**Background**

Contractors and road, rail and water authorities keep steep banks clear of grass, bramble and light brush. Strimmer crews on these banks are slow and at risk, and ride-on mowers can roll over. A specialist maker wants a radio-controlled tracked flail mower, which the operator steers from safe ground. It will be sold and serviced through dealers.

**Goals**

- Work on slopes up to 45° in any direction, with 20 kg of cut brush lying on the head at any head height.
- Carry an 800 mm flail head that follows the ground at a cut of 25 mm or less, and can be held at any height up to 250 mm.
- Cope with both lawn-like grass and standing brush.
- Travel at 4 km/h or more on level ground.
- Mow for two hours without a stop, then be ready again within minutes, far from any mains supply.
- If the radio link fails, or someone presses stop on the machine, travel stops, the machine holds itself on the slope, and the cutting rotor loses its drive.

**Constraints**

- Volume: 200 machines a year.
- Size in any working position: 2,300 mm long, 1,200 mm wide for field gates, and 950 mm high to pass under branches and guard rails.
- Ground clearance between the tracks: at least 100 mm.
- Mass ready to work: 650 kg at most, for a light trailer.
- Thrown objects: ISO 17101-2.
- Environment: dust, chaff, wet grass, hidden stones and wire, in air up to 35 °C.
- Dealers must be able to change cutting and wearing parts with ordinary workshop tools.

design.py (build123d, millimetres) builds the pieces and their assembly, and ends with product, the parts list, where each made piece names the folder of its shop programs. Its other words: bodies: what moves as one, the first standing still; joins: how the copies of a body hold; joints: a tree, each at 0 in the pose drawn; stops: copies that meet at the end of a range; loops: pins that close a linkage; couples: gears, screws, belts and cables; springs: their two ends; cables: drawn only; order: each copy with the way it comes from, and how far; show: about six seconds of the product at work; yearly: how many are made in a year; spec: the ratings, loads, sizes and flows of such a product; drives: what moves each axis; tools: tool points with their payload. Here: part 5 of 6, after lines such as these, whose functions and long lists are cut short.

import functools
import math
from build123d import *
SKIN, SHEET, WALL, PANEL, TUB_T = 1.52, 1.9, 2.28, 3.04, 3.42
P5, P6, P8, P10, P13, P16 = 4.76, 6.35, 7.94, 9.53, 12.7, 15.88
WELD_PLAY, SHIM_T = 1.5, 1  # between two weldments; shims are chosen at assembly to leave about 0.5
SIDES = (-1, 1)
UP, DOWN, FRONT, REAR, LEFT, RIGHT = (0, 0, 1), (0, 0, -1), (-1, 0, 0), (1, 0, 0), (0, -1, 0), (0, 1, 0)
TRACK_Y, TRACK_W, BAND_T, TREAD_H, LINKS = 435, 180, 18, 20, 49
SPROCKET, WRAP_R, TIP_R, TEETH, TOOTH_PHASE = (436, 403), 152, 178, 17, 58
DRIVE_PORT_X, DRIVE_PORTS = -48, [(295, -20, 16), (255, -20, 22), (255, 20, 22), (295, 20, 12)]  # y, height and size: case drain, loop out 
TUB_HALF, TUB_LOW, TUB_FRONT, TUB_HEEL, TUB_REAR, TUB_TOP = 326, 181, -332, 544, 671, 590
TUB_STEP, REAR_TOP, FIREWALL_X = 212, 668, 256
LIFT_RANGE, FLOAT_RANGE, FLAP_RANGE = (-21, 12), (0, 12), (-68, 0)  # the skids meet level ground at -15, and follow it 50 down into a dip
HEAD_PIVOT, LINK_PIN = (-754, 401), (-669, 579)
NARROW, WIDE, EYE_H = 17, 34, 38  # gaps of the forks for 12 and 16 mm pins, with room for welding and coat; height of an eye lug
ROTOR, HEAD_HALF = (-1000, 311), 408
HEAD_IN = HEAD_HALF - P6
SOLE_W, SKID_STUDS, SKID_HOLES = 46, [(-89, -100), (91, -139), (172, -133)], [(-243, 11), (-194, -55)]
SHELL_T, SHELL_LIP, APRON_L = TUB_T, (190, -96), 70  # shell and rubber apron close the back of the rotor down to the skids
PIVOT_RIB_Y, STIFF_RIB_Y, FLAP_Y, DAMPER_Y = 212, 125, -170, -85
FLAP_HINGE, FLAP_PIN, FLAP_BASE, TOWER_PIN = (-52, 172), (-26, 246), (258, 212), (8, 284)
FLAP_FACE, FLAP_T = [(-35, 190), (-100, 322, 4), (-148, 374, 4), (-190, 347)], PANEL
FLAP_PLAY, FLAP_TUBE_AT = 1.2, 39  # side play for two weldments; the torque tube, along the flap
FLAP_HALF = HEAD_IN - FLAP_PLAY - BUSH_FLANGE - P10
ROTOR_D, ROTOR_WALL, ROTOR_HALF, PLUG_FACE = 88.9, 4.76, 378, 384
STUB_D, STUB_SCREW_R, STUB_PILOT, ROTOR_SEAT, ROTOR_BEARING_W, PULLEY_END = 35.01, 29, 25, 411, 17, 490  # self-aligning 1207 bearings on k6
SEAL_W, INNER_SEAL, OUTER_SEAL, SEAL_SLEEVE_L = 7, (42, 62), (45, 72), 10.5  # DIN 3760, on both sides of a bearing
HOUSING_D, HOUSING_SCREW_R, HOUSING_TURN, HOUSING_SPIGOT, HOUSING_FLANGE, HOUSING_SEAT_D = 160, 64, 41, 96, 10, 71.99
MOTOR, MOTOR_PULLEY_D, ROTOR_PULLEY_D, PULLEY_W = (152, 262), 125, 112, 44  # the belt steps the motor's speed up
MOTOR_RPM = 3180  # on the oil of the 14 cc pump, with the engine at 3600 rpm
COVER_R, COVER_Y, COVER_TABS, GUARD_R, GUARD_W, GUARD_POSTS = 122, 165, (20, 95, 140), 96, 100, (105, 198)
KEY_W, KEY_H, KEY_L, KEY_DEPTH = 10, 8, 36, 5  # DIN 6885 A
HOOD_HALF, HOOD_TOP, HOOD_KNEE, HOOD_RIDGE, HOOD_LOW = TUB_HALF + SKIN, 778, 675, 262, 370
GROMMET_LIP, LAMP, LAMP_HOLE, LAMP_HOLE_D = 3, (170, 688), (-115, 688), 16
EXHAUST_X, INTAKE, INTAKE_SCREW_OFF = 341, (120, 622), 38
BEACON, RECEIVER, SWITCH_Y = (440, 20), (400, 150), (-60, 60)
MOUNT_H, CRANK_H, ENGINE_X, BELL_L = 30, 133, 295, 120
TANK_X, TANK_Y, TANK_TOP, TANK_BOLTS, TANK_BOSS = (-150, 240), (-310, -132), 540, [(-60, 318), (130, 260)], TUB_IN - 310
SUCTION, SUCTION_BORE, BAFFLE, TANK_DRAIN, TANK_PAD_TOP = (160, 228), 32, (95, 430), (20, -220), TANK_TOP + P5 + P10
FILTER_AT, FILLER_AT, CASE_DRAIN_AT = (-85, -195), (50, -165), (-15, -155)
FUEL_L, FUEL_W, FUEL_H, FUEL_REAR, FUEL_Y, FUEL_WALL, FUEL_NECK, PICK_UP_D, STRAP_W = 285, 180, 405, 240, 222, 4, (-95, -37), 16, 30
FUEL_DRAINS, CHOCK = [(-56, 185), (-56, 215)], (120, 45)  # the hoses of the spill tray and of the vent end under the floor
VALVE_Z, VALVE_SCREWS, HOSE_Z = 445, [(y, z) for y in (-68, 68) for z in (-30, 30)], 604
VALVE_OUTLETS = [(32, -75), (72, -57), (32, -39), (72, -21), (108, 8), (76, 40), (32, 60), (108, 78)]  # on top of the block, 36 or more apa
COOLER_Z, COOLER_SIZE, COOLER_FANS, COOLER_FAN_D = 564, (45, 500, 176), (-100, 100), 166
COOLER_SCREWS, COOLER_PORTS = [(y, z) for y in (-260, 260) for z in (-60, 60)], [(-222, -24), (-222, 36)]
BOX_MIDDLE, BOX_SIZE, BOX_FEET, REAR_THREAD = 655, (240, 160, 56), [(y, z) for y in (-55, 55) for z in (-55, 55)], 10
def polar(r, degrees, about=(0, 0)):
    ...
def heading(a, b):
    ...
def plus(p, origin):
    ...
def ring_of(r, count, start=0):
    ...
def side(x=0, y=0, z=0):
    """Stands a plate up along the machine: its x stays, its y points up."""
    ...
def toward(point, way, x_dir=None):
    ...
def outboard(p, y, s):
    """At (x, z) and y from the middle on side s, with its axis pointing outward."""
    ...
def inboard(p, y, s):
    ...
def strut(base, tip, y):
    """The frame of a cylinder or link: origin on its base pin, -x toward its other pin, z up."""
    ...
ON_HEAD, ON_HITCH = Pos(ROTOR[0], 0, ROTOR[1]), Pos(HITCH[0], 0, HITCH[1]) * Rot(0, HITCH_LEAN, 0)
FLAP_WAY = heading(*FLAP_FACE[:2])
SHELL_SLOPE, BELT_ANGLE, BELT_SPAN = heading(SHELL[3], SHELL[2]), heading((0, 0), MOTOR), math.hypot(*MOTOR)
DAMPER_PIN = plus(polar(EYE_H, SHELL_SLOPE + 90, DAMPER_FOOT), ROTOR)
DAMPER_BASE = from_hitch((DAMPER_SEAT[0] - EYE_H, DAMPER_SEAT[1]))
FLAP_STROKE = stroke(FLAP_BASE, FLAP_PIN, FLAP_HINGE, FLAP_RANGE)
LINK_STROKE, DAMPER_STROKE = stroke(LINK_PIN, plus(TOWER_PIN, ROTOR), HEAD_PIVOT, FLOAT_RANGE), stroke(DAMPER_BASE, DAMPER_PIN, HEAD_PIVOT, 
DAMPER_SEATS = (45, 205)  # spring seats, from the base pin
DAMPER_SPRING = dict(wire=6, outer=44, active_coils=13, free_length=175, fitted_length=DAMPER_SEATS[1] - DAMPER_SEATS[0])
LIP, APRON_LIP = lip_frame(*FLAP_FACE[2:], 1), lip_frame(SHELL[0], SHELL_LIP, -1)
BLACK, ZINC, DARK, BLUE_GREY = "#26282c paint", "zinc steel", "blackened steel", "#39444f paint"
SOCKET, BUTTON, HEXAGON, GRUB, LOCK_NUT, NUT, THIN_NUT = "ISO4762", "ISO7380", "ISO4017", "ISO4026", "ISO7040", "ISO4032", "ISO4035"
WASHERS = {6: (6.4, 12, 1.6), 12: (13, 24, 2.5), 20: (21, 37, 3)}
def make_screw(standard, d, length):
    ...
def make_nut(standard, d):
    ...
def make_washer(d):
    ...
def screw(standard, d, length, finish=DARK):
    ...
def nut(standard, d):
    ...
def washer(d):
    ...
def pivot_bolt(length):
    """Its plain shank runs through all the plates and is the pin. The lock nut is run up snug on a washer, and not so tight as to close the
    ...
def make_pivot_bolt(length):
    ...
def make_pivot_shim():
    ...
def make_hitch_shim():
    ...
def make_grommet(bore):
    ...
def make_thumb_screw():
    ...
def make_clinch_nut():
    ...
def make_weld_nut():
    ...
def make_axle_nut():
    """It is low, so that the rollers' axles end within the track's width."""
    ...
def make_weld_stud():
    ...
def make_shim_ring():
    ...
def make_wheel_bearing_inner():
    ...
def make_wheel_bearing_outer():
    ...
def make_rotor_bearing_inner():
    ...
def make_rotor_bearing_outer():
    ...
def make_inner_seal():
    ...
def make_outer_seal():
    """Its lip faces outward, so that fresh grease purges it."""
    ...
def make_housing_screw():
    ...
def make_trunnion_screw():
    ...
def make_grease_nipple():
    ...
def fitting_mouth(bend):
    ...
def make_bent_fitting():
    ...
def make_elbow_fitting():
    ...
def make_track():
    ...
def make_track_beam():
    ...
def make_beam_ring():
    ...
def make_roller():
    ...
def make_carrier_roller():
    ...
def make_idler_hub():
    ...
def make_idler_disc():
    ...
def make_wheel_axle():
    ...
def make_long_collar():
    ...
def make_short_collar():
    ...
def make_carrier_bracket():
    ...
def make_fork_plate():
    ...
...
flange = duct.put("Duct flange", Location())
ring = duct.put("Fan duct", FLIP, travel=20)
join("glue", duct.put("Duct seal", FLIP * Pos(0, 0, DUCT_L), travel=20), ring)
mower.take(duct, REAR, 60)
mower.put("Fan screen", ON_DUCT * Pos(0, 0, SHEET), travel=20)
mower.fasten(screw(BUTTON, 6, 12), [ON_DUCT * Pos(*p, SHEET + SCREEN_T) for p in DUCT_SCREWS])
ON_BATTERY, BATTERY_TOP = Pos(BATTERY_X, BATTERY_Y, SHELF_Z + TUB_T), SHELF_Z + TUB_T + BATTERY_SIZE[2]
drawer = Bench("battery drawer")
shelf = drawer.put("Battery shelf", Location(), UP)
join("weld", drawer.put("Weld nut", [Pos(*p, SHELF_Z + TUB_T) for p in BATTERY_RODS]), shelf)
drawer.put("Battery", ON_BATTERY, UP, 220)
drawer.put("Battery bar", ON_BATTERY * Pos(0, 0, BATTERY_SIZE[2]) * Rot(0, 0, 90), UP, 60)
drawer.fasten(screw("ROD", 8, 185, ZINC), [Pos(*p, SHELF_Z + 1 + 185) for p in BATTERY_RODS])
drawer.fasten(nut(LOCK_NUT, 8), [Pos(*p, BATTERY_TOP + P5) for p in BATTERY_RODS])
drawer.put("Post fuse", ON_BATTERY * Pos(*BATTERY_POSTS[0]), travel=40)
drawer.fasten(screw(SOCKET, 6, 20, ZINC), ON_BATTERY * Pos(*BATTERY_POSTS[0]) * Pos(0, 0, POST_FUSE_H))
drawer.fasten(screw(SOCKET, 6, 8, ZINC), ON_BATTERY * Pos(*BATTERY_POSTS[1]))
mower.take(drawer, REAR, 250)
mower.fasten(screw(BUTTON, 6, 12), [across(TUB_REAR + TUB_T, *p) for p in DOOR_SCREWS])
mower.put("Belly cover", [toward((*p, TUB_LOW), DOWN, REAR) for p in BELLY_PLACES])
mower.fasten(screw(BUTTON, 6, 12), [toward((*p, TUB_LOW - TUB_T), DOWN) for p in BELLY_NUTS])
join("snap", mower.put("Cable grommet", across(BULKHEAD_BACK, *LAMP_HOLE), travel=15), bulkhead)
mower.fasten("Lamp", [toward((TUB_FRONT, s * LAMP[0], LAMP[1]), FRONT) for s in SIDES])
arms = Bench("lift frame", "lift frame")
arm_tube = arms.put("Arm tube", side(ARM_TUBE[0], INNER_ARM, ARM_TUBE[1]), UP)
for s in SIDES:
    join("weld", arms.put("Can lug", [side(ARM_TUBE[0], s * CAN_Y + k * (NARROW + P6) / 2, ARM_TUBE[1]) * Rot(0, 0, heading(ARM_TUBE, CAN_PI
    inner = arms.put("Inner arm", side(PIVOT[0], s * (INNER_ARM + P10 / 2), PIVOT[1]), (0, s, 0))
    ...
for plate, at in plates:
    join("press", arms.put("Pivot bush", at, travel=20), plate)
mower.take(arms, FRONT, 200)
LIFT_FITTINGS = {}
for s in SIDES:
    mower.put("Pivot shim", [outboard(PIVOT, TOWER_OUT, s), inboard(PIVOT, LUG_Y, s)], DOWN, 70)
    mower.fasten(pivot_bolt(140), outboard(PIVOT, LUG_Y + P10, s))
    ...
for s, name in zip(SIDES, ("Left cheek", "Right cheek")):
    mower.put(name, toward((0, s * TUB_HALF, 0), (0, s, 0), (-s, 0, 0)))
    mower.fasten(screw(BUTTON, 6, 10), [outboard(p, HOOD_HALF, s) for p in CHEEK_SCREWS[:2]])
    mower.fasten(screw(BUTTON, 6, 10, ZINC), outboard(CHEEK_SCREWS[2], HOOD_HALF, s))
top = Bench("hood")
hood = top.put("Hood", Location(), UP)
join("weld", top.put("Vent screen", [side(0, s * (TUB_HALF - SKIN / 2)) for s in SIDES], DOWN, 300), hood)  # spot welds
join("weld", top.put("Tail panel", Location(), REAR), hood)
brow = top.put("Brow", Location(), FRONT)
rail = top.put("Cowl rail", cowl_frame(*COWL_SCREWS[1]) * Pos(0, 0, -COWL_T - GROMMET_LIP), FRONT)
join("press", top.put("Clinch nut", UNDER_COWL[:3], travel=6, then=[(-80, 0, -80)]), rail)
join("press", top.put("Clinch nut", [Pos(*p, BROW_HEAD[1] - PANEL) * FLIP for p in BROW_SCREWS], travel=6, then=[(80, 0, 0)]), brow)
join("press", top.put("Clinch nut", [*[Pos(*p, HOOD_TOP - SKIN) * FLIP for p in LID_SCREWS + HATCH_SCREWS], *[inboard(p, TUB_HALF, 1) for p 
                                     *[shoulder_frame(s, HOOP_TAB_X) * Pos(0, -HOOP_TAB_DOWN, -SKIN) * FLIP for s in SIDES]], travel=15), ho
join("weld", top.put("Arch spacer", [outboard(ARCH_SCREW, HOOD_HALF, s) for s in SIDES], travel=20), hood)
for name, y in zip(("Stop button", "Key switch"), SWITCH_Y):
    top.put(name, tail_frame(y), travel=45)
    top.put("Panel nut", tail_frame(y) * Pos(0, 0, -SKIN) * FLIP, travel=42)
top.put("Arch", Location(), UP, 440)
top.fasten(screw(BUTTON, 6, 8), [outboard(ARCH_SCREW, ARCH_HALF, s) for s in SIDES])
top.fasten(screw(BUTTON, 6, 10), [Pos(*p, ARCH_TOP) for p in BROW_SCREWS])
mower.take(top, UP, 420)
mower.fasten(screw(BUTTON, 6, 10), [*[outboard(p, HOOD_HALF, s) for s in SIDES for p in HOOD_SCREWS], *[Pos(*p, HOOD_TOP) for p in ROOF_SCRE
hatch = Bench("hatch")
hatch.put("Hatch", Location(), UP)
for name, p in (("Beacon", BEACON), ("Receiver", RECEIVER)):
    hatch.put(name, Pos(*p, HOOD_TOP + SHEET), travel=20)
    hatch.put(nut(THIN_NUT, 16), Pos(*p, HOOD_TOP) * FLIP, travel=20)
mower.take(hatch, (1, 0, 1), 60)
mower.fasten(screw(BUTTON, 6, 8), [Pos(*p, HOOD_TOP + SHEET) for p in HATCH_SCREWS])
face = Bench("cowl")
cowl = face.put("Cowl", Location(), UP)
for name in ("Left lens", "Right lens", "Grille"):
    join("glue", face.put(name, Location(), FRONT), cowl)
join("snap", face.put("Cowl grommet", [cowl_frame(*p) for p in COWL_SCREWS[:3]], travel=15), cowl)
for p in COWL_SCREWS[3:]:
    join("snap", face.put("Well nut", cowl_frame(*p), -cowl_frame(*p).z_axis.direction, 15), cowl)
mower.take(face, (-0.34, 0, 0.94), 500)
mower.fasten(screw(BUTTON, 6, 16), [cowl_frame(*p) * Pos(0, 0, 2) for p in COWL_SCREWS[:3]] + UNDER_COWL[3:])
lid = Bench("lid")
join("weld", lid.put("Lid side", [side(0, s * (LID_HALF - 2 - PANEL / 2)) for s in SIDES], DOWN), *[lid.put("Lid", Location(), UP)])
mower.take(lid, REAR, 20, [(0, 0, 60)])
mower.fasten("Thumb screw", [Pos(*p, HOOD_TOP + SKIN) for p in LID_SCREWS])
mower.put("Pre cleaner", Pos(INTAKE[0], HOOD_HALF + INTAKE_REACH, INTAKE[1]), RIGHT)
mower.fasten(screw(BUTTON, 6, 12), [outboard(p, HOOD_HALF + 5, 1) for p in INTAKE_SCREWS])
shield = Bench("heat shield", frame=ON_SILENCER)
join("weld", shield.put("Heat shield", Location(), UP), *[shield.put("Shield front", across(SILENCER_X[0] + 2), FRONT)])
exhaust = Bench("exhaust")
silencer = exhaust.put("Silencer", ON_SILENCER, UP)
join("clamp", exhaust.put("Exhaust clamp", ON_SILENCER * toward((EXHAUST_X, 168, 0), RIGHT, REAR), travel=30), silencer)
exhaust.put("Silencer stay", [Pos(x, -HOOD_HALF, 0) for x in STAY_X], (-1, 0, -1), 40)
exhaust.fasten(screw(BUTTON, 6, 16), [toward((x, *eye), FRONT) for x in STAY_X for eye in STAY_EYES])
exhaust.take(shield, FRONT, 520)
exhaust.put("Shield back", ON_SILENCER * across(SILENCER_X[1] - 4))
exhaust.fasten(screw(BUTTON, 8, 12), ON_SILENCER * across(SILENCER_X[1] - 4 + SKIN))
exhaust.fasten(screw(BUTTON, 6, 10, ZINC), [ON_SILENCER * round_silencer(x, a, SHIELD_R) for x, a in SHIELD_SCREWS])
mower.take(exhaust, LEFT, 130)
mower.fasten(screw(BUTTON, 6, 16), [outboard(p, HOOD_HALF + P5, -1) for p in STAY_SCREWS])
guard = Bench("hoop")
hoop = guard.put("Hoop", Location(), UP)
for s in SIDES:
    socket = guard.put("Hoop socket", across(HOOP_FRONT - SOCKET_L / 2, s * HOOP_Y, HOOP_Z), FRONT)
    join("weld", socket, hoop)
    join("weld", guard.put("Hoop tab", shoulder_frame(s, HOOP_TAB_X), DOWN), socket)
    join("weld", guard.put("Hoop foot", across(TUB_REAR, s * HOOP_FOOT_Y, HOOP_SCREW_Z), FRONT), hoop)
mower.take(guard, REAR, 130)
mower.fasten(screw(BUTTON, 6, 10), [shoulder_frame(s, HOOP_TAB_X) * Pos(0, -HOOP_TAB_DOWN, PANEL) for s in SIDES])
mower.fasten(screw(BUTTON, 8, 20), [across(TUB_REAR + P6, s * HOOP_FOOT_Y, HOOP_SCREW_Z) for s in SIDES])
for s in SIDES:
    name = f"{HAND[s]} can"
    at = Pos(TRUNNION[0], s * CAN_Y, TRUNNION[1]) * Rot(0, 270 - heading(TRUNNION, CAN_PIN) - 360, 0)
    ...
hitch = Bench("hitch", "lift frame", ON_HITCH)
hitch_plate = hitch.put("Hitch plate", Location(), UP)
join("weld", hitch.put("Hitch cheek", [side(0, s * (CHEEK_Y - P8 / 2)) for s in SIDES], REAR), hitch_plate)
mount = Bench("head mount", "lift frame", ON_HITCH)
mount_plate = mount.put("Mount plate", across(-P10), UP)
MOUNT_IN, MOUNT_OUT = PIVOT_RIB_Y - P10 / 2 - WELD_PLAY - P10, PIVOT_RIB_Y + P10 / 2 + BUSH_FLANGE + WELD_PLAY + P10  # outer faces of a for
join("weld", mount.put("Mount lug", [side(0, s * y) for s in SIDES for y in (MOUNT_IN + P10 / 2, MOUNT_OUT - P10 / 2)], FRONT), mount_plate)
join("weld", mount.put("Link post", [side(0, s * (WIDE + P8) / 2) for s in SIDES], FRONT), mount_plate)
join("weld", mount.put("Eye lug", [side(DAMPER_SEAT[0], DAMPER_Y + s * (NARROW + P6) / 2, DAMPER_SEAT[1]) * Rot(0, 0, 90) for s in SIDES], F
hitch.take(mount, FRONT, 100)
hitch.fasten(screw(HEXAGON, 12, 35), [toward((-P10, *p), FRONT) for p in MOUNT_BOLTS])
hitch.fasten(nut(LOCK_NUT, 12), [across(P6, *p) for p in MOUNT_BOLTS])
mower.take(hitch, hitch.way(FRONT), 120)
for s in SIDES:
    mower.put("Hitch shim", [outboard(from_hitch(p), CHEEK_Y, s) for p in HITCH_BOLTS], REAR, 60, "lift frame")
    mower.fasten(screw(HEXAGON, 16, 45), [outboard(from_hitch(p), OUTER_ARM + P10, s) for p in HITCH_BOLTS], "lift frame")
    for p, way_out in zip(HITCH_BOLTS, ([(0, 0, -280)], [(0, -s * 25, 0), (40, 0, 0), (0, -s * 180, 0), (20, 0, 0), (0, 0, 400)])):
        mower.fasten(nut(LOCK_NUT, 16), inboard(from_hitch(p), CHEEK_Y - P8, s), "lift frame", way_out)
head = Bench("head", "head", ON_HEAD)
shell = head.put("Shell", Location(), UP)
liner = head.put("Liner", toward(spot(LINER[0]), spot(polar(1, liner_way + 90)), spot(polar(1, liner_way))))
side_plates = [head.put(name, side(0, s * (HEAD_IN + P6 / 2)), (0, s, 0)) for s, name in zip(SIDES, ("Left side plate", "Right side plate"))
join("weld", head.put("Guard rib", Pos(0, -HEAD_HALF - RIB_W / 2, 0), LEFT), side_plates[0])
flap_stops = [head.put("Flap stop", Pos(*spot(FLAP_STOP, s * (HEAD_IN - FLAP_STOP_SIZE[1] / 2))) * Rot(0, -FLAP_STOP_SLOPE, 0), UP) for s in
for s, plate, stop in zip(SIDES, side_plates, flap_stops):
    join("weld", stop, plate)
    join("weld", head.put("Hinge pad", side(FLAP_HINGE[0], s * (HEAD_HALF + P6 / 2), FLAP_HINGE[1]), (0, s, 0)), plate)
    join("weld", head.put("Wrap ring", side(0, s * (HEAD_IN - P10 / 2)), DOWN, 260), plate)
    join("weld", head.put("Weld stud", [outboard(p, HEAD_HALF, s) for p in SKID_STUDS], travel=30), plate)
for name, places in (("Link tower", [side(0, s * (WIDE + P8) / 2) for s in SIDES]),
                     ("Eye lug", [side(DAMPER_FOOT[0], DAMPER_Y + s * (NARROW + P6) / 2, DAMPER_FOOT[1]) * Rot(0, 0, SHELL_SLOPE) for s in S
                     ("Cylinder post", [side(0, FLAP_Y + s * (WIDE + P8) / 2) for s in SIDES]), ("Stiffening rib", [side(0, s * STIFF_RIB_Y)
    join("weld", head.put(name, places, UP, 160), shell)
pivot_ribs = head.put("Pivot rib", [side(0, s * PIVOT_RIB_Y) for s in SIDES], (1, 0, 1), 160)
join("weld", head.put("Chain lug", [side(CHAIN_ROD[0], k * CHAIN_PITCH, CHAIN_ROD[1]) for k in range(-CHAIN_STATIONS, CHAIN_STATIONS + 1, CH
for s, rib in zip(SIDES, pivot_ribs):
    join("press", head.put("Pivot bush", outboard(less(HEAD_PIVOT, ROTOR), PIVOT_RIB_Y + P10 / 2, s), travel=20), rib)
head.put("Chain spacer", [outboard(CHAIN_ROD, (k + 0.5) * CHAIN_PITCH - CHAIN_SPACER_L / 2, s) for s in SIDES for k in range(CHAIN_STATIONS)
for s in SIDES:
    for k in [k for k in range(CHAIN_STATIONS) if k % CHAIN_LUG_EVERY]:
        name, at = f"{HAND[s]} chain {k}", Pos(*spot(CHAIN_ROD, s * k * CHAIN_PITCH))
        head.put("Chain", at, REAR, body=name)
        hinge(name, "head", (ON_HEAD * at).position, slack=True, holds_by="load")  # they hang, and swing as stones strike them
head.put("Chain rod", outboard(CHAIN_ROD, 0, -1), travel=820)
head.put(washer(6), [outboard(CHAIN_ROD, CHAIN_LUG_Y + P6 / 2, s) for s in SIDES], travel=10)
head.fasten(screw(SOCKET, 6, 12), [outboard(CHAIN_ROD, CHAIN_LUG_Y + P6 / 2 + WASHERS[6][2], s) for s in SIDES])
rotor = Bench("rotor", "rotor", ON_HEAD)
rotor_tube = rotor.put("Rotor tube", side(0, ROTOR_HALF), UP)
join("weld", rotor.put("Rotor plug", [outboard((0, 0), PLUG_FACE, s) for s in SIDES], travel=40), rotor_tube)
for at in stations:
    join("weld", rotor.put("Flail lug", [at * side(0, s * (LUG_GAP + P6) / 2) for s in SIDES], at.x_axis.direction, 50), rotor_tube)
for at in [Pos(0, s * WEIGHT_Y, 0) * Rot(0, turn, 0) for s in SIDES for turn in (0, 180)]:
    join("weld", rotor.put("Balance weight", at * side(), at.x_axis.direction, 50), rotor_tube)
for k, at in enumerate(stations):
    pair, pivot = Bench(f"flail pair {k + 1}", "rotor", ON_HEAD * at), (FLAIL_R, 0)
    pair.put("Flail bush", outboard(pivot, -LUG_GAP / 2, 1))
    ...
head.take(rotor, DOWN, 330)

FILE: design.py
for s, name in zip(SIDES, ("Idle stub", "Drive stub")):
    stub = head.put(name, outboard((0, 0), PLUG_FACE, s), body="rotor", travel=45)
    head.fasten(screw(SOCKET, 8, 25), [outboard(p, PLUG_FACE + STUB_FLANGE, s) for p in ring_of(STUB_SCREW_R, 4)], "rotor")
    at = outboard((0, 0), HEAD_HALF, s) * Rot(0, 0, (90 - 2 * HOUSING_TURN) * (s > 0))
    housing = head.put("Bearing housing", at, travel=95)
    head.fasten("Housing screw", [at * Pos(*p, HOUSING_FLANGE) for p in HOUSING_SCREWS])
    head.put("Grease nipple", at * toward((*polar(47, NIPPLE_TURN), NIPPLE_Z), (*polar(1, NIPPLE_TURN), 0)), travel=12)
    join("press", head.put("Inner seal", at * Pos(0, 0, HOUSING_START), travel=95), housing)
    if s < 0:
        head.put("Shim ring", outboard((0, 0), ROTOR_SEAT - SHIM_T, s), travel=40, body="rotor")
    inner, outer = head.put_unit([("Rotor bearing inner", outboard((0, 0), ROTOR_SEAT, s), "rotor"), ("Rotor bearing outer", outboard((0, 0), ROTOR_SEAT, s), None)], (0, s, 0), 80)
    join("press", inner, stub)
    join("press", [outer, head.put("Outer seal", at * Pos(0, 0, HOUSING_END - SEAL_W), travel=70)], housing)
    head.put("Seal sleeve", outboard((0, 0), SLEEVE_END - SEAL_SLEEVE_L, s), body="rotor")
head.put("Pulley key", outboard((0, 0), PLUG_FACE, 1) * Pos(STUB_D / 2 - KEY_DEPTH, 0, KEY_Z), REAR, 20, "rotor")
motor = head.put_unit([("Rotor motor", outboard(MOTOR, HEAD_IN, 1), None), ("Motor shaft", outboard(MOTOR, HEAD_IN, 1), "motor")], LEFT, 95)
head.fasten(screw(HEXAGON, 10, 20, ZINC), [outboard(p, HEAD_HALF, 1) for p in MOTOR_BOLTS])
pulleys = [head.put(name, outboard(p, PULLEY_END - PULLEY_L, 1), body=body) for name, p, body in (("Rotor pulley", (0, 0), "rotor"), ("Motor pulley", MOTOR, "motor"))]
for p, y, s, body in (((0, 0), SLEEVE_END, -1, "rotor"), ((0, 0), PULLEY_END, 1, "rotor"), (MOTOR, PULLEY_END, 1, "motor")):
    head.put("End washer", outboard(p, y, s), body=body)
    head.fasten(screw(HEXAGON, 12, 25), outboard(p, y + END_WASHER_T, s), body)
belt = head.put("Rotor belt", side(0, PULLEY_END - PULLEY_W / 2), in_place="wound")  # it is endless, and goes on with the motor slid in
hinge("motor", "head", spot(plus(MOTOR, ROTOR), HEAD_IN))
COUPLES.append({"follows": "motor", "drive": "rotor", "between": pulleys[::-1], "belt": belt})
DRIVES.append({"joint": "rotor", "by": motor, "rated": 25, "peak": 32, "speed": round(6 * MOTOR_RPM * MOTOR_PULLEY_D / ROTOR_PULLEY_D, -2)})  # 14 cc at 180 bar, through 125 to 112
cover = Bench("motor cover", "head", ON_HEAD)
wrap = cover.put("Motor cover", Location(), UP)
for p, turn in zip(COVER_SCREWS, COVER_TABS):
    at = side(p[0], HEAD_IN - P5 / 2, p[1]) * Rot(0, 0, turn)
    join("weld", cover.put("Cover tab", at, RIGHT), wrap, cover.put("Weld nut", at * Pos(0, 0, P5 / 2), travel=260))
join("weld", cover.put("Cover end", side(0, COVER_Y - SHEET / 2), LEFT), wrap)
head.take(cover, UP, 300)
head.fasten(screw(BUTTON, 8, 20), [outboard(p, HEAD_HALF, 1) for p in COVER_SCREWS])
guard = Bench("belt guard", "head", ON_HEAD)
along_belt = lambda y: side(MOTOR[0] / 2, y, MOTOR[1] / 2) * Rot(0, 0, BELT_ANGLE)
guard_lid = guard.put("Guard lid", along_belt(HEAD_HALF + GUARD_W + SHEET / 2), UP)
join("weld", guard.put("Guard post", [outboard(polar(d, BELT_ANGLE), HEAD_HALF, 1) for d in GUARD_POSTS], LEFT), guard_lid)
for turn in (0, 180):
    join("weld", guard.put("Guard wall", along_belt(HEAD_HALF + GUARD_W / 2) * Rot(0, 0, turn), LEFT, 120), guard_lid)
head.take(guard, RIGHT, 120)
head.fasten(screw(SOCKET, 6, 110), [outboard(polar(d, BELT_ANGLE), HEAD_HALF + GUARD_W + SHEET, 1) for d in GUARD_POSTS])
for s in SIDES:
    skid = Bench(f"{HAND[s]} skid", "head", ON_HEAD)
    join("weld", skid.put("Skid flange", side(0, s * (HEAD_HALF + P6 / 2)), UP), *[skid.put("Skid sole", Pos(0, s * (HEAD_HALF + SOLE_W / 2), 0), DOWN)])
    head.take(skid, (0, s, 0), 120)
    head.fasten(nut(LOCK_NUT, 10), [outboard(p, HEAD_HALF + P6, s) for p in SKID_STUDS])
hang_rubber(head, "Apron", APRON_LIP, SHELL_T)

flap = Bench("flap", "flap", ON_HEAD)
flap_skin = flap.put("Flap", Location(), UP)
x, z = polar(FLAP_T + FLAP_TUBE["h"] / 2, FLAP_WAY + 90, polar(FLAP_TUBE_AT, FLAP_WAY, FLAP_FACE[0]))
flap_tube = flap.put("Flap tube", side(x, FLAP_HALF, z) * Rot(0, 0, FLAP_WAY - 90), FRONT)
flap_arms = [flap.put("Flap arm", side(0, s * (FLAP_HALF + P10 / 2)), (0, s, 0)) for s in SIDES]
join("weld", flap_arms, flap_tube)
join("weld", [flap_tube, *flap_arms, *flap.put("Flap lug", [side(0, FLAP_Y + s * (WIDE + P8) / 2) for s in SIDES], (1, 0, 0.5))], flap_skin)
for s, arm in zip(SIDES, flap_arms):
    join("press", flap.put("Pivot bush", outboard(FLAP_HINGE, FLAP_HALF + P10, s), travel=20), arm)
    flap.put("Hinge sleeve", outboard(FLAP_HINGE, HEAD_IN - HINGE_SLEEVE_L, s), travel=20, body="head")
hang_rubber(flap, "Skirt", LIP, FLAP_T)
head.take(flap, (-1, 0, 1), 200)
head.fasten(screw(SOCKET, 12, 45), [outboard(FLAP_HINGE, HEAD_HALF + P6, s) for s in SIDES])
head.put(washer(12), [inboard(FLAP_HINGE, HEAD_IN - HINGE_SLEEVE_L, s) for s in SIDES], travel=25)
head.fasten(nut(LOCK_NUT, 12), [inboard(FLAP_HINGE, HEAD_IN - HINGE_SLEEVE_L - WASHERS[12][2], s) for s in SIDES])
hinge("flap", "head", spot(plus(FLAP_HINGE, ROTOR)), range=FLAP_RANGE)
STOPS.append({"joint": "flap", "at": FLAP_RANGE[0], "between": [flap_arms[0], flap_stops[0]]})
cylinder = Bench("flap cylinder", "flap cylinder", ON_HEAD * strut(FLAP_BASE, FLAP_PIN, FLAP_Y))
unit = cylinder.put_unit([("Flap barrel", Location(), None), ("Flap rod", Location(), "flap cylinder rod")], UP, 100)
cylinder.fasten("Bent fitting", cylinder_ports(FLAP_CYLINDER))
FLAP_FITTINGS = [at * fitting_mouth(45) for at in PLACES["Bent fitting"][-2:]]
head.take(cylinder, UP, 200)
pinned(head, FLAP_BASE, FLAP_Y, True)
pinned(head, FLAP_PIN, FLAP_Y, True, body="flap")
telescope("flap cylinder", "head", "flap", plus(FLAP_BASE, ROTOR), plus(FLAP_PIN, ROTOR), FLAP_Y, FLAP_STROKE)
DRIVES.append({"joint": "flap", "by": unit, "rated": 175, "peak": 250, "speed": 40, "brake": True})  # 877 and 1257 mm2 at 40 bar on an arm of 50 or more; the brake is a pilot check valve

# ---------------------------------------------------------------- the head is hung on, and the tracks are fitted
mower.take(head, FRONT, 200)
for s in SIDES:
    mower.put("Pivot shim", [outboard(HEAD_PIVOT, MOUNT_IN + P10, s), inboard(HEAD_PIVOT, MOUNT_OUT - P10, s)], (1, 0, 2), 90, "lift frame", [(32, 0, 120), (0, 0, 300)])
    mower.put(washer(20), outboard(HEAD_PIVOT, MOUNT_OUT, s), travel=20, body="lift frame")
    mower.fasten(pivot_bolt(70), outboard(HEAD_PIVOT, MOUNT_OUT + WASHERS[20][2], s), "lift frame")
    pivot_nut(inboard(HEAD_PIVOT, MOUNT_IN, s), "lift frame", [(0, -s * 100, 0), (0, 0, 400)])
hinge("float", "lift frame", spot(HEAD_PIVOT), "head", range=FLOAT_RANGE)
at = strut(DAMPER_BASE, DAMPER_PIN, DAMPER_Y)
unit = mower.put_unit([("Damper body", at, "damper"), ("Damper rod", at, "damper rod"), ("Damper spring", at * toward((-DAMPER_SEATS[0], 0, 0), FRONT), "damper")], UP, 150)
spring(unit[2], "damper", "damper rod", DAMPER_SPRING)
pinned(mower, DAMPER_BASE, DAMPER_Y, False, 1, "lift frame")
pinned(mower, DAMPER_PIN, DAMPER_Y, False, 1, "head", [(0, 0, 300)])
telescope("damper", "lift frame", "head", DAMPER_BASE, DAMPER_PIN, DAMPER_Y, DAMPER_STROKE)
link = mower.put("Top link", strut(LINK_PIN, plus(TOWER_PIN, ROTOR), 0), UP, 120, "top link")
pinned(mower, LINK_PIN, 0, True, body="lift frame")
slot_pin = pinned(mower, plus(TOWER_PIN, ROTOR), 0, True, body="head")
hinge("top link", "lift frame", spot(LINK_PIN))
LOOPS.append({"between": ["top link", "head"], "at": spot(plus(TOWER_PIN, ROTOR)), "axis": RIGHT, "type": "slot", "along": numbers(spot(polar(1, heading(plus(TOWER_PIN, ROTOR), LINK_PIN))))})
STOPS += [{"joint": "float", "at": end, "between": [slot_pin, link]} for end in FLOAT_RANGE]
for s in SIDES:
    track = mower.put("Track", Pos(0, s * TRACK_Y, 0), in_place="wound")
    COUPLES += [{"follows": name, "drive": f"{HAND[s]} sprocket", "between": [rider, SPROCKETS[s]], "belt": track} for name, rider in RIDERS[s].items()]
    STOPS.append({"joint": f"{HAND[s]} recoil", "at": 0, "between": [RIDERS[s][f"{HAND[s]} idler"], track]})

# ================================================================ hoses and wiring
CABLES = []


def lay(d, corners, finish="black rubber", body="chassis"):
    """A hose or cable through its corners, each rounded to 3.6 diameters. A body's name among them carries the corners that follow."""
    points = []
    for corner in corners:
        if isinstance(corner, str):
            body = corner
        else:
            points.append((body, Vector(corner)))
    ways = [(b - a).normalized() for (_, a), (_, b) in zip(points, points[1:])]
    through = [(*points[0], ways[0])]
    for (on, p), before, after in zip(points[1:], ways, ways[1:]):
        back = 3.6 * d * math.tan(math.radians(before.get_angle(after) / 2))
        through += [(on, p - before * back, before), (on, p + after * back, after)]
    through.append((*points[-1], ways[-1]))
    CABLES.append({"d": d, "finish": finish, "through": [[on, numbers(p), numbers(way)] for on, p, way in through]})


def on(frame, point):
    return (frame * Pos(*point)).position


def out_of(fitting, lead):
    return [fitting.position, on(fitting, (0, 0, lead))]


def to_valve(k, x):
    """The last stretch of a work hose: under the cowl, through the bulkhead's window and down to its port."""
    port = on(ON_VALVES, (*VALVE_OUTLETS[k], VALVE_H + 10))
    return ["chassis", (x, port.Y, HOSE_Z), (port.X, port.Y, HOSE_Z), port]

def from_plug(name, lead):
    return out_of(ON_BOX * SOCKETS[name] * Pos(0, 0, PLUG_L), lead)


def level_with(points, *moves):
    """Goes on from the last point; a move gives new coordinates, and None keeps one."""
    for move in moves:
        points = [*points, Vector(*[old if new is None else new for old, new in zip(Vector(points[-1]), move)])]
    return points


# Oil: tank, pumps, valve block, cooler, filter, tank. Each track has a closed loop, a case drain, and a line that lets its spring brake off.
# The motors' cases drain into the pump's, and that straight into the tank. The return hoses have a 19 bore: 3.6 m/s.
lay(48, level_with([(SUCTION[0], TANK_Y[1] + 30, SUCTION[1])], (None, PUMP_INLET[1], None)) + [on(ON_PUMPS, PUMP_INLET)])
for (port, d), inlet, reach in zip(PRESSURE_PORTS, VALVE_INLETS, (260, 200)):  # each lies in a loop, which gives as the pack moves
    end = on(ON_VALVES, inlet)
    lay(d, level_with([on(ON_PUMPS, port)], (None, reach, None), (end.X, None, end.Z)) + [end])
start, end = on(ON_PUMPS, BRAKE_PORT), on(ON_VALVES, VALVE_BRAKE)
lay(8, [start, start - (25, 0, 0), ((start.X + end.X) / 2, start.Y, start.Z + 25), end + (25, 0, 0), end])
end = Vector(*CASE_DRAIN_AT, TANK_PAD_TOP) + DRAIN_TAIL
lay(19, level_with([on(ON_PUMPS, CASE_PORT)], (None, None, end.Z)) + [end])
(out_y, high), (back_y, _) = RETURN_HOSES
hot, cooled = [[on(ON_COOLER, (COOLER_PORT_X - lead, *port)) for lead in (45, 0)] for port in COOLER_PORTS]
lay(RETURN_D, level_with([on(ON_VALVES, VALVE_RETURN)], (None, out_y, None), (-190, None, high), (490, None, None)) + hot)
lay(RETURN_D, level_with([Vector(*FILTER_AT, TANK_PAD_TOP) + (55, 0, 32)], (0, None, None), (110, back_y, high), (490, None, None)) + cooled)
for s in SIDES:
    for pump_z, d, (drive_y, drive_z, _) in zip(LOOP_HEIGHTS, LOOP_HOSES, DRIVE_PORTS):
        start, end = on(ON_PUMPS, (LOOP_X, s * LOOP_PORT_Y, pump_z)), Vector(SPROCKET[0] + DRIVE_PORT_X, s * drive_y, SPROCKET[1] + drive_z)
        turn_x = FIREWALL_X + 5 + 3.6 * d
        lay(d, level_with([start], (start.X + 35, None, None), (FIREWALL_X - 45, s * LOOP_Y, None), (turn_x, None, None), (None, end.Y, end.Z)) + [end])
    base, tip = LIFT_FITTINGS[s]
    lay(13, [f"{HAND[s]} lift cylinder", *out_of(base, 32), "chassis", (-572, s * 150, 522), (-572, s * 95, 590), *to_valve(0 if s < 0 else 7, -530)])
    lay(13, [f"{HAND[s]} lift cylinder", *out_of(tip, 40), "chassis", (-585, s * 190, 650), (-600, s * 95, 625), *to_valve(1 if s < 0 else 6, -570)])
for k, (fitting, lead, height) in enumerate(zip(FLAP_FITTINGS, (55, 35), (672, 655))):
    y = VALVE_OUTLETS[2 + k][1]  # each hangs in a loop, which the head draws out as it goes down
    lay(13, ["flap cylinder", *out_of(fitting, lead), "lift frame", (-640, FLAP_Y + 30 + 25 * k, height), (-570, y - 8, height), (-550, y, 500), "chassis", (-400, y, 500), *to_valve(2 + k, -400)])
for k, (z, along) in enumerate(MOTOR_PORTS):
    port = Vector(ROTOR[0] + MOTOR[0] + 85, HEAD_IN + along, ROTOR[1] + MOTOR[1] + z)
    arch_x, arch_z = -586 + 24 * k, 720
    lay(20, ["head", port, port + (40, 0, 0), "lift frame", (arch_x - 8, port.Y, 605), (arch_x, port.Y, arch_z), (arch_x, 100, arch_z), *to_valve(4 + k, arch_x)])

# Fuel and air
lay(8, level_with([on(ON_FUEL, (0, 0, FUEL_H + 22))], (None, None, FUEL_HOSE[1]), (190, FUEL_HOSE[0], None), (ENGINE_X + FUEL_INLET[0], None, None)) + [on(ON_ENGINE, FUEL_INLET)])
lay(8, level_with([on(ON_NECK, TRAY_DRAIN)], (None, None, TUB_LOW - 10)))
lay(8, level_with([on(ON_NECK, NECK_VENT)], (None, 275, None), (FUEL_DRAINS[1][0], 250, 660), (*FUEL_DRAINS[1], 590), (None, None, TUB_LOW - 10)))
lay(AIR_D, level_with([on(ON_ENGINE, AIR_INLET)], (INTAKE[0], None, None), (None, HOOD_HALF, None)))

# Wiring. The battery's leads have the slack for its drawer; the earth lead, at the door, comes off first
RED = "#b3261e rubber"
PLUS, MINUS = [on(ON_BATTERY, post) - (0, 0, 4) for post in BATTERY_POSTS]
STARTER, EARTH = on(ON_ENGINE, STARTER_POST) + (0, 7, -6), on(ON_ENGINE, (234, 140, FOOT_T / 2 - CRANK_H))
lay(9, level_with([MINUS - (0, 7, 0)], (None, 162, None), (None, 150, 240), (590, EARTH.Y, EARTH.Z + 6)) + [EARTH])
lay(9, level_with([PLUS - (7, 0, 0)], (385, None, None), (None, None, 255), (STARTER.X + 15, None, None), (STARTER.X, 190, STARTER.Z)) + [STARTER], RED)
for name, at in SOCKETS.items():  # each socket's tails plug into the board
    lay(6, [on(ON_BOX * at, (0, 0, -SOCKET_DEEP)), on(ON_BOX * at, (0, 0, -SOCKET_DEEP - 16)) + ON_BOX.z_axis.direction * -4])


def to_the_tail(name, x):
    """Down beside the bell housing, and through the firewall."""
    y, z = LOOMS[name]
    return level_with(from_plug(name, 22), (x, y - 6, 420), (None, y, z), (FIREWALL_X + 34, None, None))


trunk = level_with(to_the_tail("battery", 222), (None, 250, None), (390, None, None))
lay(4.5, [p + (0, 2.3, 2.3) for p in trunk] + [(420, 217, 300), (440, 217, PLUS.Z + 10), PLUS + (-11, 0, 10)], RED)
lay(4.5, [p - (0, 2.3, 2.3) for p in trunk] + [(440, 300, 296), (610, 300, 330), (MINUS.X, 300, MINUS.Z), MINUS + (0, 7, 0)])
lay(7, level_with(to_the_tail("engine", 206), (None, 180, None), (ENGINE_X + ENGINE_PLUG[0] + 34, None, None)) + [on(ON_ENGINE, ENGINE_PLUG)])
lay(7, level_with(to_the_tail("cooler", 190), (None, 310, None), (590, None, None), (None, None, 470), (TUB_REAR + COOLER_LEAD[0], 230, COOLER_Z)) + [on(ON_COOLER, COOLER_LEAD)])
lay(7, level_with(from_plug("pumps", 30), (130, None, None)) + [on(ON_PUMPS, (-95, -20, 123))])
lay(8, level_with(from_plug("valves", 30), (-100, None, None), (-130, None, VALVE_Z + VALVE_PLUG[2])) + [on(ON_VALVES, VALVE_PLUG)])
lay(6, level_with(from_plug("lamps", 24), (-150, None, 520), (-240, *LAMP_HOLE), (TUB_FRONT - 22, None, None), (None, 24 - LAMP[0], None)))
trunk = level_with(from_plug("hood", HOOD_LOOM[0] - BOX_SIZE[0] / 2 - PLUG_L), (None, None, HOOD_LOOM[1]), (FIREWALL_X + 70, None, None))
TAILS = [[(520, y + 150, 740), *[on(tail_frame(y), (0, 0, -depth)) for depth in (68, 40)]] for y in SWITCH_Y]
TAILS += [[(560, 200, 750), (560, y, 718), (x, y, 718), (x, y, HOOD_TOP + SHEET - 14)] for x, y in (RECEIVER, BEACON)]  # with a loop, so that the hatch can be laid aside
for tail, shift in zip(TAILS, ((2, 2, 2), (2, -2, -2), (-2, 2, -2), (-2, -2, 2))):
    lay(4, [p + shift for p in trunk] + tail)
lay(5, [(TUB_FRONT - 12, s * (LAMP[0] - 20), LAMP[1] - 12) for s in SIDES])

if __name__ == "__main__":
    assembly = Compound(children=[
        *[at * make_pivot_shim() for at in PLACES["Pivot shim"]],  # Pivot shim
        *[at * make_hitch_shim() for at in PLACES["Hitch shim"]],  # Hitch shim
        *[at * make_thumb_screw() for at in PLACES["Thumb screw"]],  # Thumb screw
        *[at * make_clinch_nut() for at in PLACES["Clinch nut"]],  # Clinch nut
        *[at * make_weld_nut() for at in PLACES["Weld nut"]],  # Weld nut
        *[at * make_axle_nut() for at in PLACES["Axle nut"]],  # Axle nut
        *[at * make_weld_stud() for at in PLACES["Weld stud"]],  # Weld stud
        *[at * make_shim_ring() for at in PLACES["Shim ring"]],  # Shim ring
        *[at * make_wheel_bearing_inner() for at in PLACES["Wheel bearing inner"]],  # Wheel bearing inner
        *[at * make_wheel_bearing_outer() for at in PLACES["Wheel bearing outer"]],  # Wheel bearing outer
        *[at * make_rotor_bearing_inner() for at in PLACES["Rotor bearing inner"]],  # Rotor bearing inner
        *[at * make_rotor_bearing_outer() for at in PLACES["Rotor bearing outer"]],  # Rotor bearing outer
        *[at * make_inner_seal() for at in PLACES["Inner seal"]],  # Inner seal
        *[at * make_outer_seal() for at in PLACES["Outer seal"]],  # Outer seal
        *[at * make_housing_screw() for at in PLACES["Housing screw"]],  # Housing screw
        *[at * make_trunnion_screw() for at in PLACES["Trunnion screw"]],  # Trunnion screw
        *[at * make_grease_nipple() for at in PLACES["Grease nipple"]],  # Grease nipple
        *[at * make_bent_fitting() for at in PLACES["Bent fitting"]],  # Bent fitting
        *[at * make_elbow_fitting() for at in PLACES["Elbow fitting"]],  # Elbow fitting
        *[at * make_track() for at in PLACES["Track"]],  # Track
        *[at * make_track_beam() for at in PLACES["Track beam"]],  # Track beam
        *[at * make_beam_ring() for at in PLACES["Beam ring"]],  # Beam ring
        *[at * make_roller() for at in PLACES["Roller"]],  # Roller
        *[at * make_carrier_roller() for at in PLACES["Carrier roller"]],  # Carrier roller
        *[at * make_idler_hub() for at in PLACES["Idler hub"]],  # Idler hub
        *[at * make_idler_disc() for at in PLACES["Idler disc"]],  # Idler disc
        *[at * make_wheel_axle() for at in PLACES["Wheel axle"]],  # Wheel axle
        *[at * make_long_collar() for at in PLACES["Long collar"]],  # Long collar
        *[at * make_short_collar() for at in PLACES["Short collar"]],  # Short collar
        *[at * make_carrier_bracket() for at in PLACES["Carrier bracket"]],  # Carrier bracket
        *[at * make_fork_plate() for at in PLACES["Fork plate"]],  # Fork plate
        *[at * make_fork_bridge() for at in PLACES["Fork bridge"]],  # Fork bridge
        *[at * make_fork_ram() for at in PLACES["Fork ram"]],  # Fork ram
        *[at * make_ram_guide() for at in PLACES["Ram guide"]],  # Ram guide
        *[at * make_ram_cover() for at in PLACES["Ram cover"]],  # Ram cover
        *[at * make_recoil_spring() for at in PLACES["Recoil spring"]],  # Recoil spring
        *[at * make_recoil_piston() for at in PLACES["Recoil piston"]],  # Recoil piston
        *[at * make_spring_seat() for at in PLACES["Spring seat"]],  # Spring seat
        *[at * make_tension_block() for at in PLACES["Tension block"]],  # Tension block
        *[at * make_sprocket() for at in PLACES["Sprocket"]],  # Sprocket
        *[at * make_drive_case() for at in PLACES["Drive case"]],  # Drive case
        *[at * make_drive_drum() for at in PLACES["Drive drum"]],  # Drive drum
        *[at * make_drum_ring() for at in PLACES["Drum ring"]],  # Drum ring
        *[at * make_oil_plug() for at in PLACES["Oil plug"]],  # Oil plug
        *[at * make_tub() for at in PLACES["Tub"]],  # Tub
        *[at * make_belly_cover() for at in PLACES["Belly cover"]],  # Belly cover
        *[at * make_rear_wall() for at in PLACES["Rear wall"]],  # Rear wall
        *[at * make_battery_shelf() for at in PLACES["Battery shelf"]],  # Battery shelf
        *[at * make_firewall() for at in PLACES["Firewall"]],  # Firewall
        *[at * make_firewall_panel() for at in PLACES["Firewall panel"]],  # Firewall panel
        *[at * make_bulkhead() for at in PLACES["Bulkhead"]],  # Bulkhead
        *[at * make_cable_grommet() for at in PLACES["Cable grommet"]],  # Cable grommet
        *[at * make_floor_chock() for at in PLACES["Floor chock"]],  # Floor chock
        *[at * make_cross_tube() for at in PLACES["Cross tube"]],  # Cross tube
        *[at * make_gusset() for at in PLACES["Gusset"]],  # Gusset
        *[at * make_drive_pad() for at in PLACES["Drive pad"]],  # Drive pad
        *[at * make_tower_plate() for at in PLACES["Tower plate"]],  # Tower plate
        *[at * make_can_horn() for at in PLACES["Can horn"]],  # Can horn
        *[at * make_pivot_lug() for at in PLACES["Pivot lug"]],  # Pivot lug
        *[at * make_pivot_stay() for at in PLACES["Pivot stay"]],  # Pivot stay
        *[at * make_outer_arm() for at in PLACES["Outer arm"]],  # Outer arm
        *[at * make_inner_arm() for at in PLACES["Inner arm"]],  # Inner arm
        *[at * make_arm_tie() for at in PLACES["Arm tie"]],  # Arm tie
        *[at * make_arm_tube() for at in PLACES["Arm tube"]],  # Arm tube
        *[at * make_can_lug() for at in PLACES["Can lug"]],  # Can lug
        *[at * make_pivot_bush() for at in PLACES["Pivot bush"]],  # Pivot bush
        *[at * make_eye_spacer() for at in PLACES["Eye spacer"]],  # Eye spacer
        *[at * make_lift_barrel() for at in PLACES["Lift barrel"]],  # Lift barrel
        *[at * make_lift_rod() for at in PLACES["Lift rod"]],  # Lift rod
        *[at * make_flap_barrel() for at in PLACES["Flap barrel"]],  # Flap barrel
        *[at * make_flap_rod() for at in PLACES["Flap rod"]],  # Flap rod
        *[at * make_can_tube() for at in PLACES["Can tube"]],  # Can tube
        *[at * make_can_foot() for at in PLACES["Can foot"]],  # Can foot
        *[at * make_can_cap() for at in PLACES["Can cap"]],  # Can cap
        *[at * make_can_rod() for at in PLACES["Can rod"]],  # Can rod
        *[at * make_can_piston() for at in PLACES["Can piston"]],  # Can piston
        *[at * make_can_spring() for at in PLACES["Can spring"]],  # Can spring
        *[at * make_rod_end() for at in PLACES["Rod end"]],  # Rod end
        *[at * make_small_pin() for at in PLACES["Small pin"]],  # Small pin
        *[at * make_large_pin() for at in PLACES["Large pin"]],  # Large pin
        *[at * make_hitch_plate() for at in PLACES["Hitch plate"]],  # Hitch plate
        *[at * make_hitch_cheek() for at in PLACES["Hitch cheek"]],  # Hitch cheek
        *[at * make_mount_plate() for at in PLACES["Mount plate"]],  # Mount plate
        *[at * make_mount_lug() for at in PLACES["Mount lug"]],  # Mount lug
        *[at * make_link_post() for at in PLACES["Link post"]],  # Link post
        *[at * make_eye_lug() for at in PLACES["Eye lug"]],  # Eye lug
        *[at * make_top_link() for at in PLACES["Top link"]],  # Top link
        *[at * make_damper_body() for at in PLACES["Damper body"]],  # Damper body
        *[at * make_damper_rod() for at in PLACES["Damper rod"]],  # Damper rod
        *[at * make_damper_spring() for at in PLACES["Damper spring"]],  # Damper spring
        *[at * make_left_side_plate() for at in PLACES["Left side plate"]],  # Left side plate
        *[at * make_right_side_plate() for at in PLACES["Right side plate"]],  # Right side plate
        *[at * make_shell() for at in PLACES["Shell"]],  # Shell
        *[at * make_liner() for at in PLACES["Liner"]],  # Liner
        *[at * make_guard_rib() for at in PLACES["Guard rib"]],  # Guard rib
        *[at * make_hinge_pad() for at in PLACES["Hinge pad"]],  # Hinge pad
        *[at * make_flap_stop() for at in PLACES["Flap stop"]],  # Flap stop
        *[at * make_pivot_rib() for at in PLACES["Pivot rib"]],  # Pivot rib
        *[at * make_stiffening_rib() for at in PLACES["Stiffening rib"]],  # Stiffening rib
        *[at * make_link_tower() for at in PLACES["Link tower"]],  # Link tower
        *[at * make_cylinder_post() for at in PLACES["Cylinder post"]],  # Cylinder post
        *[at * make_chain_lug() for at in PLACES["Chain lug"]],  # Chain lug
        *[at * make_chain_spacer() for at in PLACES["Chain spacer"]],  # Chain spacer
        *[at * make_chain_rod() for at in PLACES["Chain rod"]],  # Chain rod
        *[at * make_chain() for at in PLACES["Chain"]],  # Chain
        *[at * make_skid_flange() for at in PLACES["Skid flange"]],  # Skid flange
        *[at * make_skid_sole() for at in PLACES["Skid sole"]],  # Skid sole
        *[at * make_rotor_tube() for at in PLACES["Rotor tube"]],  # Rotor tube
        *[at * make_rotor_plug() for at in PLACES["Rotor plug"]],  # Rotor plug
        *[at * make_balance_weight() for at in PLACES["Balance weight"]],  # Balance weight
        *[at * make_flail_lug() for at in PLACES["Flail lug"]],  # Flail lug
        *[at * make_flail() for at in PLACES["Flail"]],  # Flail
        *[at * make_flail_bush() for at in PLACES["Flail bush"]],  # Flail bush
        *[at * make_idle_stub() for at in PLACES["Idle stub"]],  # Idle stub
        *[at * make_drive_stub() for at in PLACES["Drive stub"]],  # Drive stub
        *[at * make_pulley_key() for at in PLACES["Pulley key"]],  # Pulley key
        *[at * make_bearing_housing() for at in PLACES["Bearing housing"]],  # Bearing housing
        *[at * make_wrap_ring() for at in PLACES["Wrap ring"]],  # Wrap ring
        *[at * make_seal_sleeve() for at in PLACES["Seal sleeve"]],  # Seal sleeve
        *[at * make_end_washer() for at in PLACES["End washer"]],  # End washer
        *[at * make_rotor_motor() for at in PLACES["Rotor motor"]],  # Rotor motor
        *[at * make_motor_shaft() for at in PLACES["Motor shaft"]],  # Motor shaft
        *[at * make_rotor_pulley() for at in PLACES["Rotor pulley"]],  # Rotor pulley
        *[at * make_motor_pulley() for at in PLACES["Motor pulley"]],  # Motor pulley
        *[at * make_rotor_belt() for at in PLACES["Rotor belt"]],  # Rotor belt
        *[at * make_motor_cover() for at in PLACES["Motor cover"]],  # Motor cover
        *[at * make_cover_end() for at in PLACES["Cover end"]],  # Cover end
        *[at * make_cover_tab() for at in PLACES["Cover tab"]],  # Cover tab
        *[at * make_guard_wall() for at in PLACES["Guard wall"]],  # Guard wall
        *[at * make_guard_lid() for at in PLACES["Guard lid"]],  # Guard lid
        *[at * make_guard_post() for at in PLACES["Guard post"]],  # Guard post
        *[at * make_flap() for at in PLACES["Flap"]],  # Flap
        *[at * make_flap_tube() for at in PLACES["Flap tube"]],  # Flap tube
        *[at * make_flap_arm() for at in PLACES["Flap arm"]],  # Flap arm
        *[at * make_flap_lug() for at in PLACES["Flap lug"]],  # Flap lug
        *[at * make_hinge_sleeve() for at in PLACES["Hinge sleeve"]],  # Hinge sleeve
        *[at * make_skirt() for at in PLACES["Skirt"]],  # Skirt
        *[at * make_apron() for at in PLACES["Apron"]],  # Apron
        *[at * make_skirt_bar() for at in PLACES["Skirt bar"]],  # Skirt bar
        *[at * make_hood() for at in PLACES["Hood"]],  # Hood
        *[at * make_hatch() for at in PLACES["Hatch"]],  # Hatch
        *[at * make_tail_panel() for at in PLACES["Tail panel"]],  # Tail panel
        *[at * make_vent_screen() for at in PLACES["Vent screen"]],  # Vent screen
        *[at * make_brow() for at in PLACES["Brow"]],  # Brow
        *[at * make_arch() for at in PLACES["Arch"]],  # Arch
        *[at * make_arch_spacer() for at in PLACES["Arch spacer"]],  # Arch spacer
        *[at * make_left_cheek() for at in PLACES["Left cheek"]],  # Left cheek
        *[at * make_right_cheek() for at in PLACES["Right cheek"]],  # Right cheek
        *[at * make_lid() for at in PLACES["Lid"]],  # Lid
        *[at * make_lid_side() for at in PLACES["Lid side"]],  # Lid side
        *[at * make_cowl() for at in PLACES["Cowl"]],  # Cowl
        *[at * make_left_lens() for at in PLACES["Left lens"]],  # Left lens
        *[at * make_right_lens() for at in PLACES["Right lens"]],  # Right lens
        *[at * make_grille() for at in PLACES["Grille"]],  # Grille
        *[at * make_cowl_grommet() for at in PLACES["Cowl grommet"]],  # Cowl grommet
        *[at * make_well_nut() for at in PLACES["Well nut"]],  # Well nut
        *[at * make_cowl_rail() for at in PLACES["Cowl rail"]],  # Cowl rail
        *[at * make_cowl_bracket() for at in PLACES["Cowl bracket"]],  # Cowl bracket
        *[at * make_silencer() for at in PLACES["Silencer"]],  # Silencer
        *[at * make_exhaust_clamp() for at in PLACES["Exhaust clamp"]],  # Exhaust clamp
        *[at * make_heat_shield() for at in PLACES["Heat shield"]],  # Heat shield
        *[at * make_shield_front() for at in PLACES["Shield front"]],  # Shield front
        *[at * make_shield_back() for at in PLACES["Shield back"]],  # Shield back
        *[at * make_silencer_stay() for at in PLACES["Silencer stay"]],  # Silencer stay
        *[at * make_hoop() for at in PLACES["Hoop"]],  # Hoop
        *[at * make_hoop_socket() for at in PLACES["Hoop socket"]],  # Hoop socket
        *[at * make_hoop_tab() for at in PLACES["Hoop tab"]],  # Hoop tab
        *[at * make_hoop_foot() for at in PLACES["Hoop foot"]],  # Hoop foot
        *[at * make_pre_cleaner() for at in PLACES["Pre cleaner"]],  # Pre cleaner
        *[at * make_beacon() for at in PLACES["Beacon"]],  # Beacon
        *[at * make_receiver() for at in PLACES["Receiver"]],  # Receiver
        *[at * make_stop_button() for at in PLACES["Stop button"]],  # Stop button
        *[at * make_key_switch() for at in PLACES["Key switch"]],  # Key switch
        *[at * make_panel_nut() for at in PLACES["Panel nut"]],  # Panel nut
        *[at * make_lamp() for at in PLACES["Lamp"]],  # Lamp
        *[at * make_engine() for at in PLACES["Engine"]],  # Engine
        *[at * make_crankshaft() for at in PLACES["Crankshaft"]],  # Crankshaft
        *[at * make_coupling() for at in PLACES["Coupling"]],  # Coupling
        *[at * make_bell_housing() for at in PLACES["Bell housing"]],  # Bell housing
        *[at * make_pump_stack() for at in PLACES["Pump stack"]],  # Pump stack
        *[at * make_pump_shaft() for at in PLACES["Pump shaft"]],  # Pump shaft
        *[at * make_engine_mount() for at in PLACES["Engine mount"]],  # Engine mount
        *[at * make_oil_tank() for at in PLACES["Oil tank"]],  # Oil tank
        *[at * make_tank_wall() for at in PLACES["Tank wall"]],  # Tank wall
        *[at * make_tank_end() for at in PLACES["Tank end"]],  # Tank end
        *[at * make_tank_baffle() for at in PLACES["Tank baffle"]],  # Tank baffle
        *[at * make_drain_boss() for at in PLACES["Drain boss"]],  # Drain boss
        *[at * make_tank_top() for at in PLACES["Tank top"]],  # Tank top
        *[at * make_tank_pad() for at in PLACES["Tank pad"]],  # Tank pad
        *[at * make_tank_boss() for at in PLACES["Tank boss"]],  # Tank boss
        *[at * make_tank_spigot() for at in PLACES["Tank spigot"]],  # Tank spigot
        *[at * make_return_filter() for at in PLACES["Return filter"]],  # Return filter
        *[at * make_filler_cap() for at in PLACES["Filler cap"]],  # Filler cap
        *[at * make_drain_elbow() for at in PLACES["Drain elbow"]],  # Drain elbow
        *[at * make_fuel_tank() for at in PLACES["Fuel tank"]],  # Fuel tank
        *[at * make_filler_neck() for at in PLACES["Filler neck"]],  # Filler neck
        *[at * make_fuel_cap() for at in PLACES["Fuel cap"]],  # Fuel cap
        *[at * make_fuel_pick_up() for at in PLACES["Fuel pick up"]],  # Fuel pick up
        *[at * make_fuel_strap() for at in PLACES["Fuel strap"]],  # Fuel strap
        *[at * make_battery() for at in PLACES["Battery"]],  # Battery
        *[at * make_post_fuse() for at in PLACES["Post fuse"]],  # Post fuse
        *[at * make_battery_bar() for at in PLACES["Battery bar"]],  # Battery bar
        *[at * make_valve_block() for at in PLACES["Valve block"]],  # Valve block
        *[at * make_oil_cooler() for at in PLACES["Oil cooler"]],  # Oil cooler
        *[at * make_fan_duct() for at in PLACES["Fan duct"]],  # Fan duct
        *[at * make_duct_flange() for at in PLACES["Duct flange"]],  # Duct flange
        *[at * make_duct_seal() for at in PLACES["Duct seal"]],  # Duct seal
        *[at * make_fan_screen() for at in PLACES["Fan screen"]],  # Fan screen
        *[at * make_control_box() for at in PLACES["Control box"]],  # Control box
        *[at * make_box_lid() for at in PLACES["Box lid"]],  # Box lid
        *[at * make_controller_board() for at in PLACES["Controller board"]],  # Controller board
        *[at * make_screw(BUTTON, 10, 65) for at in PLACES["Black button screw M10x65"]],  # Black button screw M10x65
        *[at * make_nut(LOCK_NUT, 10) for at in PLACES["Lock nut M10"]],  # Lock nut M10
        *[at * make_screw(HEXAGON, 16, 160) for at in PLACES["Bright hexagon bolt M16x160"]],  # Bright hexagon bolt M16x160
        *[at * make_nut(THIN_NUT, 16) for at in PLACES["Thin nut M16"]],  # Thin nut M16
        *[at * make_screw(SOCKET, 6, 16) for at in PLACES["Black socket screw M6x16"]],  # Black socket screw M6x16
        *[at * make_screw(BUTTON, 8, 25) for at in PLACES["Black button screw M8x25"]],  # Black button screw M8x25
        *[at * make_washer(20) for at in PLACES["Washer M20"]],  # Washer M20
        *[at * make_nut(LOCK_NUT, 20) for at in PLACES["Lock nut M20"]],  # Lock nut M20
        *[at * make_screw(SOCKET, 12, 30) for at in PLACES["Black socket screw M12x30"]],  # Black socket screw M12x30
        *[at * make_screw(SOCKET, 4, 8) for at in PLACES["Bright socket screw M4x8"]],  # Bright socket screw M4x8
        *[at * make_grommet(13) for at in PLACES["Grommet 13"]],  # Grommet 13
        *[at * make_grommet(18) for at in PLACES["Grommet 18"]],  # Grommet 18
        *[at * make_grommet(29) for at in PLACES["Grommet 29"]],  # Grommet 29
        *[at * make_grommet(41) for at in PLACES["Grommet 41"]],  # Grommet 41
        *[at * make_screw(SOCKET, 8, 16) for at in PLACES["Black socket screw M8x16"]],  # Black socket screw M8x16

        *[at * make_screw(HEXAGON, 10, 14) for at in PLACES["Bright hexagon bolt M10x14"]],  # Bright hexagon bolt M10x14
        *[at * make_screw(HEXAGON, 8, 12) for at in PLACES["Bright hexagon bolt M8x12"]],  # Bright hexagon bolt M8x12
        *[at * make_screw(SOCKET, 10, 35) for at in PLACES["Black socket screw M10x35"]],  # Black socket screw M10x35
        *[at * make_screw(HEXAGON, 10, 35) for at in PLACES["Bright hexagon bolt M10x35"]],  # Bright hexagon bolt M10x35
        *[at * make_screw(HEXAGON, 10, 25) for at in PLACES["Bright hexagon bolt M10x25"]],  # Bright hexagon bolt M10x25
        *[at * make_screw(SOCKET, 3, 6) for at in PLACES["Black socket screw M3x6"]],  # Black socket screw M3x6
        *[at * make_box_socket() for at in PLACES["Socket of 2 poles"]],  # Socket of 2 poles
        *[at * make_box_socket() for at in PLACES["Socket of 7 poles"]],  # Socket of 7 poles
        *[at * make_box_socket() for at in PLACES["Socket of 6 poles"]],  # Socket of 6 poles
        *[at * make_box_socket() for at in PLACES["Socket of 5 poles"]],  # Socket of 5 poles
        *[at * make_box_socket() for at in PLACES["Socket of 9 poles"]],  # Socket of 9 poles
        *[at * make_box_socket() for at in PLACES["Socket of 3 poles"]],  # Socket of 3 poles
        *[at * make_box_socket() for at in PLACES["Socket of 12 poles"]],  # Socket of 12 poles
        *[at * make_screw(SOCKET, 4, 12) for at in PLACES["Black socket screw M4x12"]],  # Black socket screw M4x12
        *[at * make_screw(BUTTON, 6, 10) for at in PLACES["Black button screw M6x10"]],  # Black button screw M6x10
        *[at * make_loom_plug() for at in PLACES["Plug of 2 poles"]],  # Plug of 2 poles
        *[at * make_loom_plug() for at in PLACES["Plug of 7 poles"]],  # Plug of 7 poles
        *[at * make_loom_plug() for at in PLACES["Plug of 6 poles"]],  # Plug of 6 poles
        *[at * make_loom_plug() for at in PLACES["Plug of 5 poles"]],  # Plug of 5 poles
        *[at * make_loom_plug() for at in PLACES["Plug of 9 poles"]],  # Plug of 9 poles
        *[at * make_loom_plug() for at in PLACES["Plug of 3 poles"]],  # Plug of 3 poles
        *[at * make_loom_plug() for at in PLACES["Plug of 12 poles"]],  # Plug of 12 poles
        *[at * make_screw(HEXAGON, 8, 25) for at in PLACES["Bright hexagon bolt M8x25"]],  # Bright hexagon bolt M8x25
        *[at * make_screw(BUTTON, 6, 12) for at in PLACES["Black button screw M6x12"]],  # Black button screw M6x12
        *[at * make_screw("ROD", 8, 185) for at in PLACES["Bright threaded rod M8x185"]],  # Bright threaded rod M8x185
        *[at * make_nut(LOCK_NUT, 8) for at in PLACES["Lock nut M8"]],  # Lock nut M8
        *[at * make_screw(SOCKET, 6, 20) for at in PLACES["Bright socket screw M6x20"]],  # Bright socket screw M6x20
        *[at * make_screw(SOCKET, 6, 8) for at in PLACES["Bright socket screw M6x8"]],  # Bright socket screw M6x8
        *[at * make_pivot_bolt(140) for at in PLACES["Pivot bolt M20x140"]],  # Pivot bolt M20x140
        *[at * make_pivot_bolt(110) for at in PLACES["Pivot bolt M20x110"]],  # Pivot bolt M20x110
        *[at * make_pivot_bolt(115) for at in PLACES["Pivot bolt M20x115"]],  # Pivot bolt M20x115
        *[at * make_screw(BUTTON, 6, 10) for at in PLACES["Bright button screw M6x10"]],  # Bright button screw M6x10
        *[at * make_screw(BUTTON, 6, 8) for at in PLACES["Black button screw M6x8"]],  # Black button screw M6x8
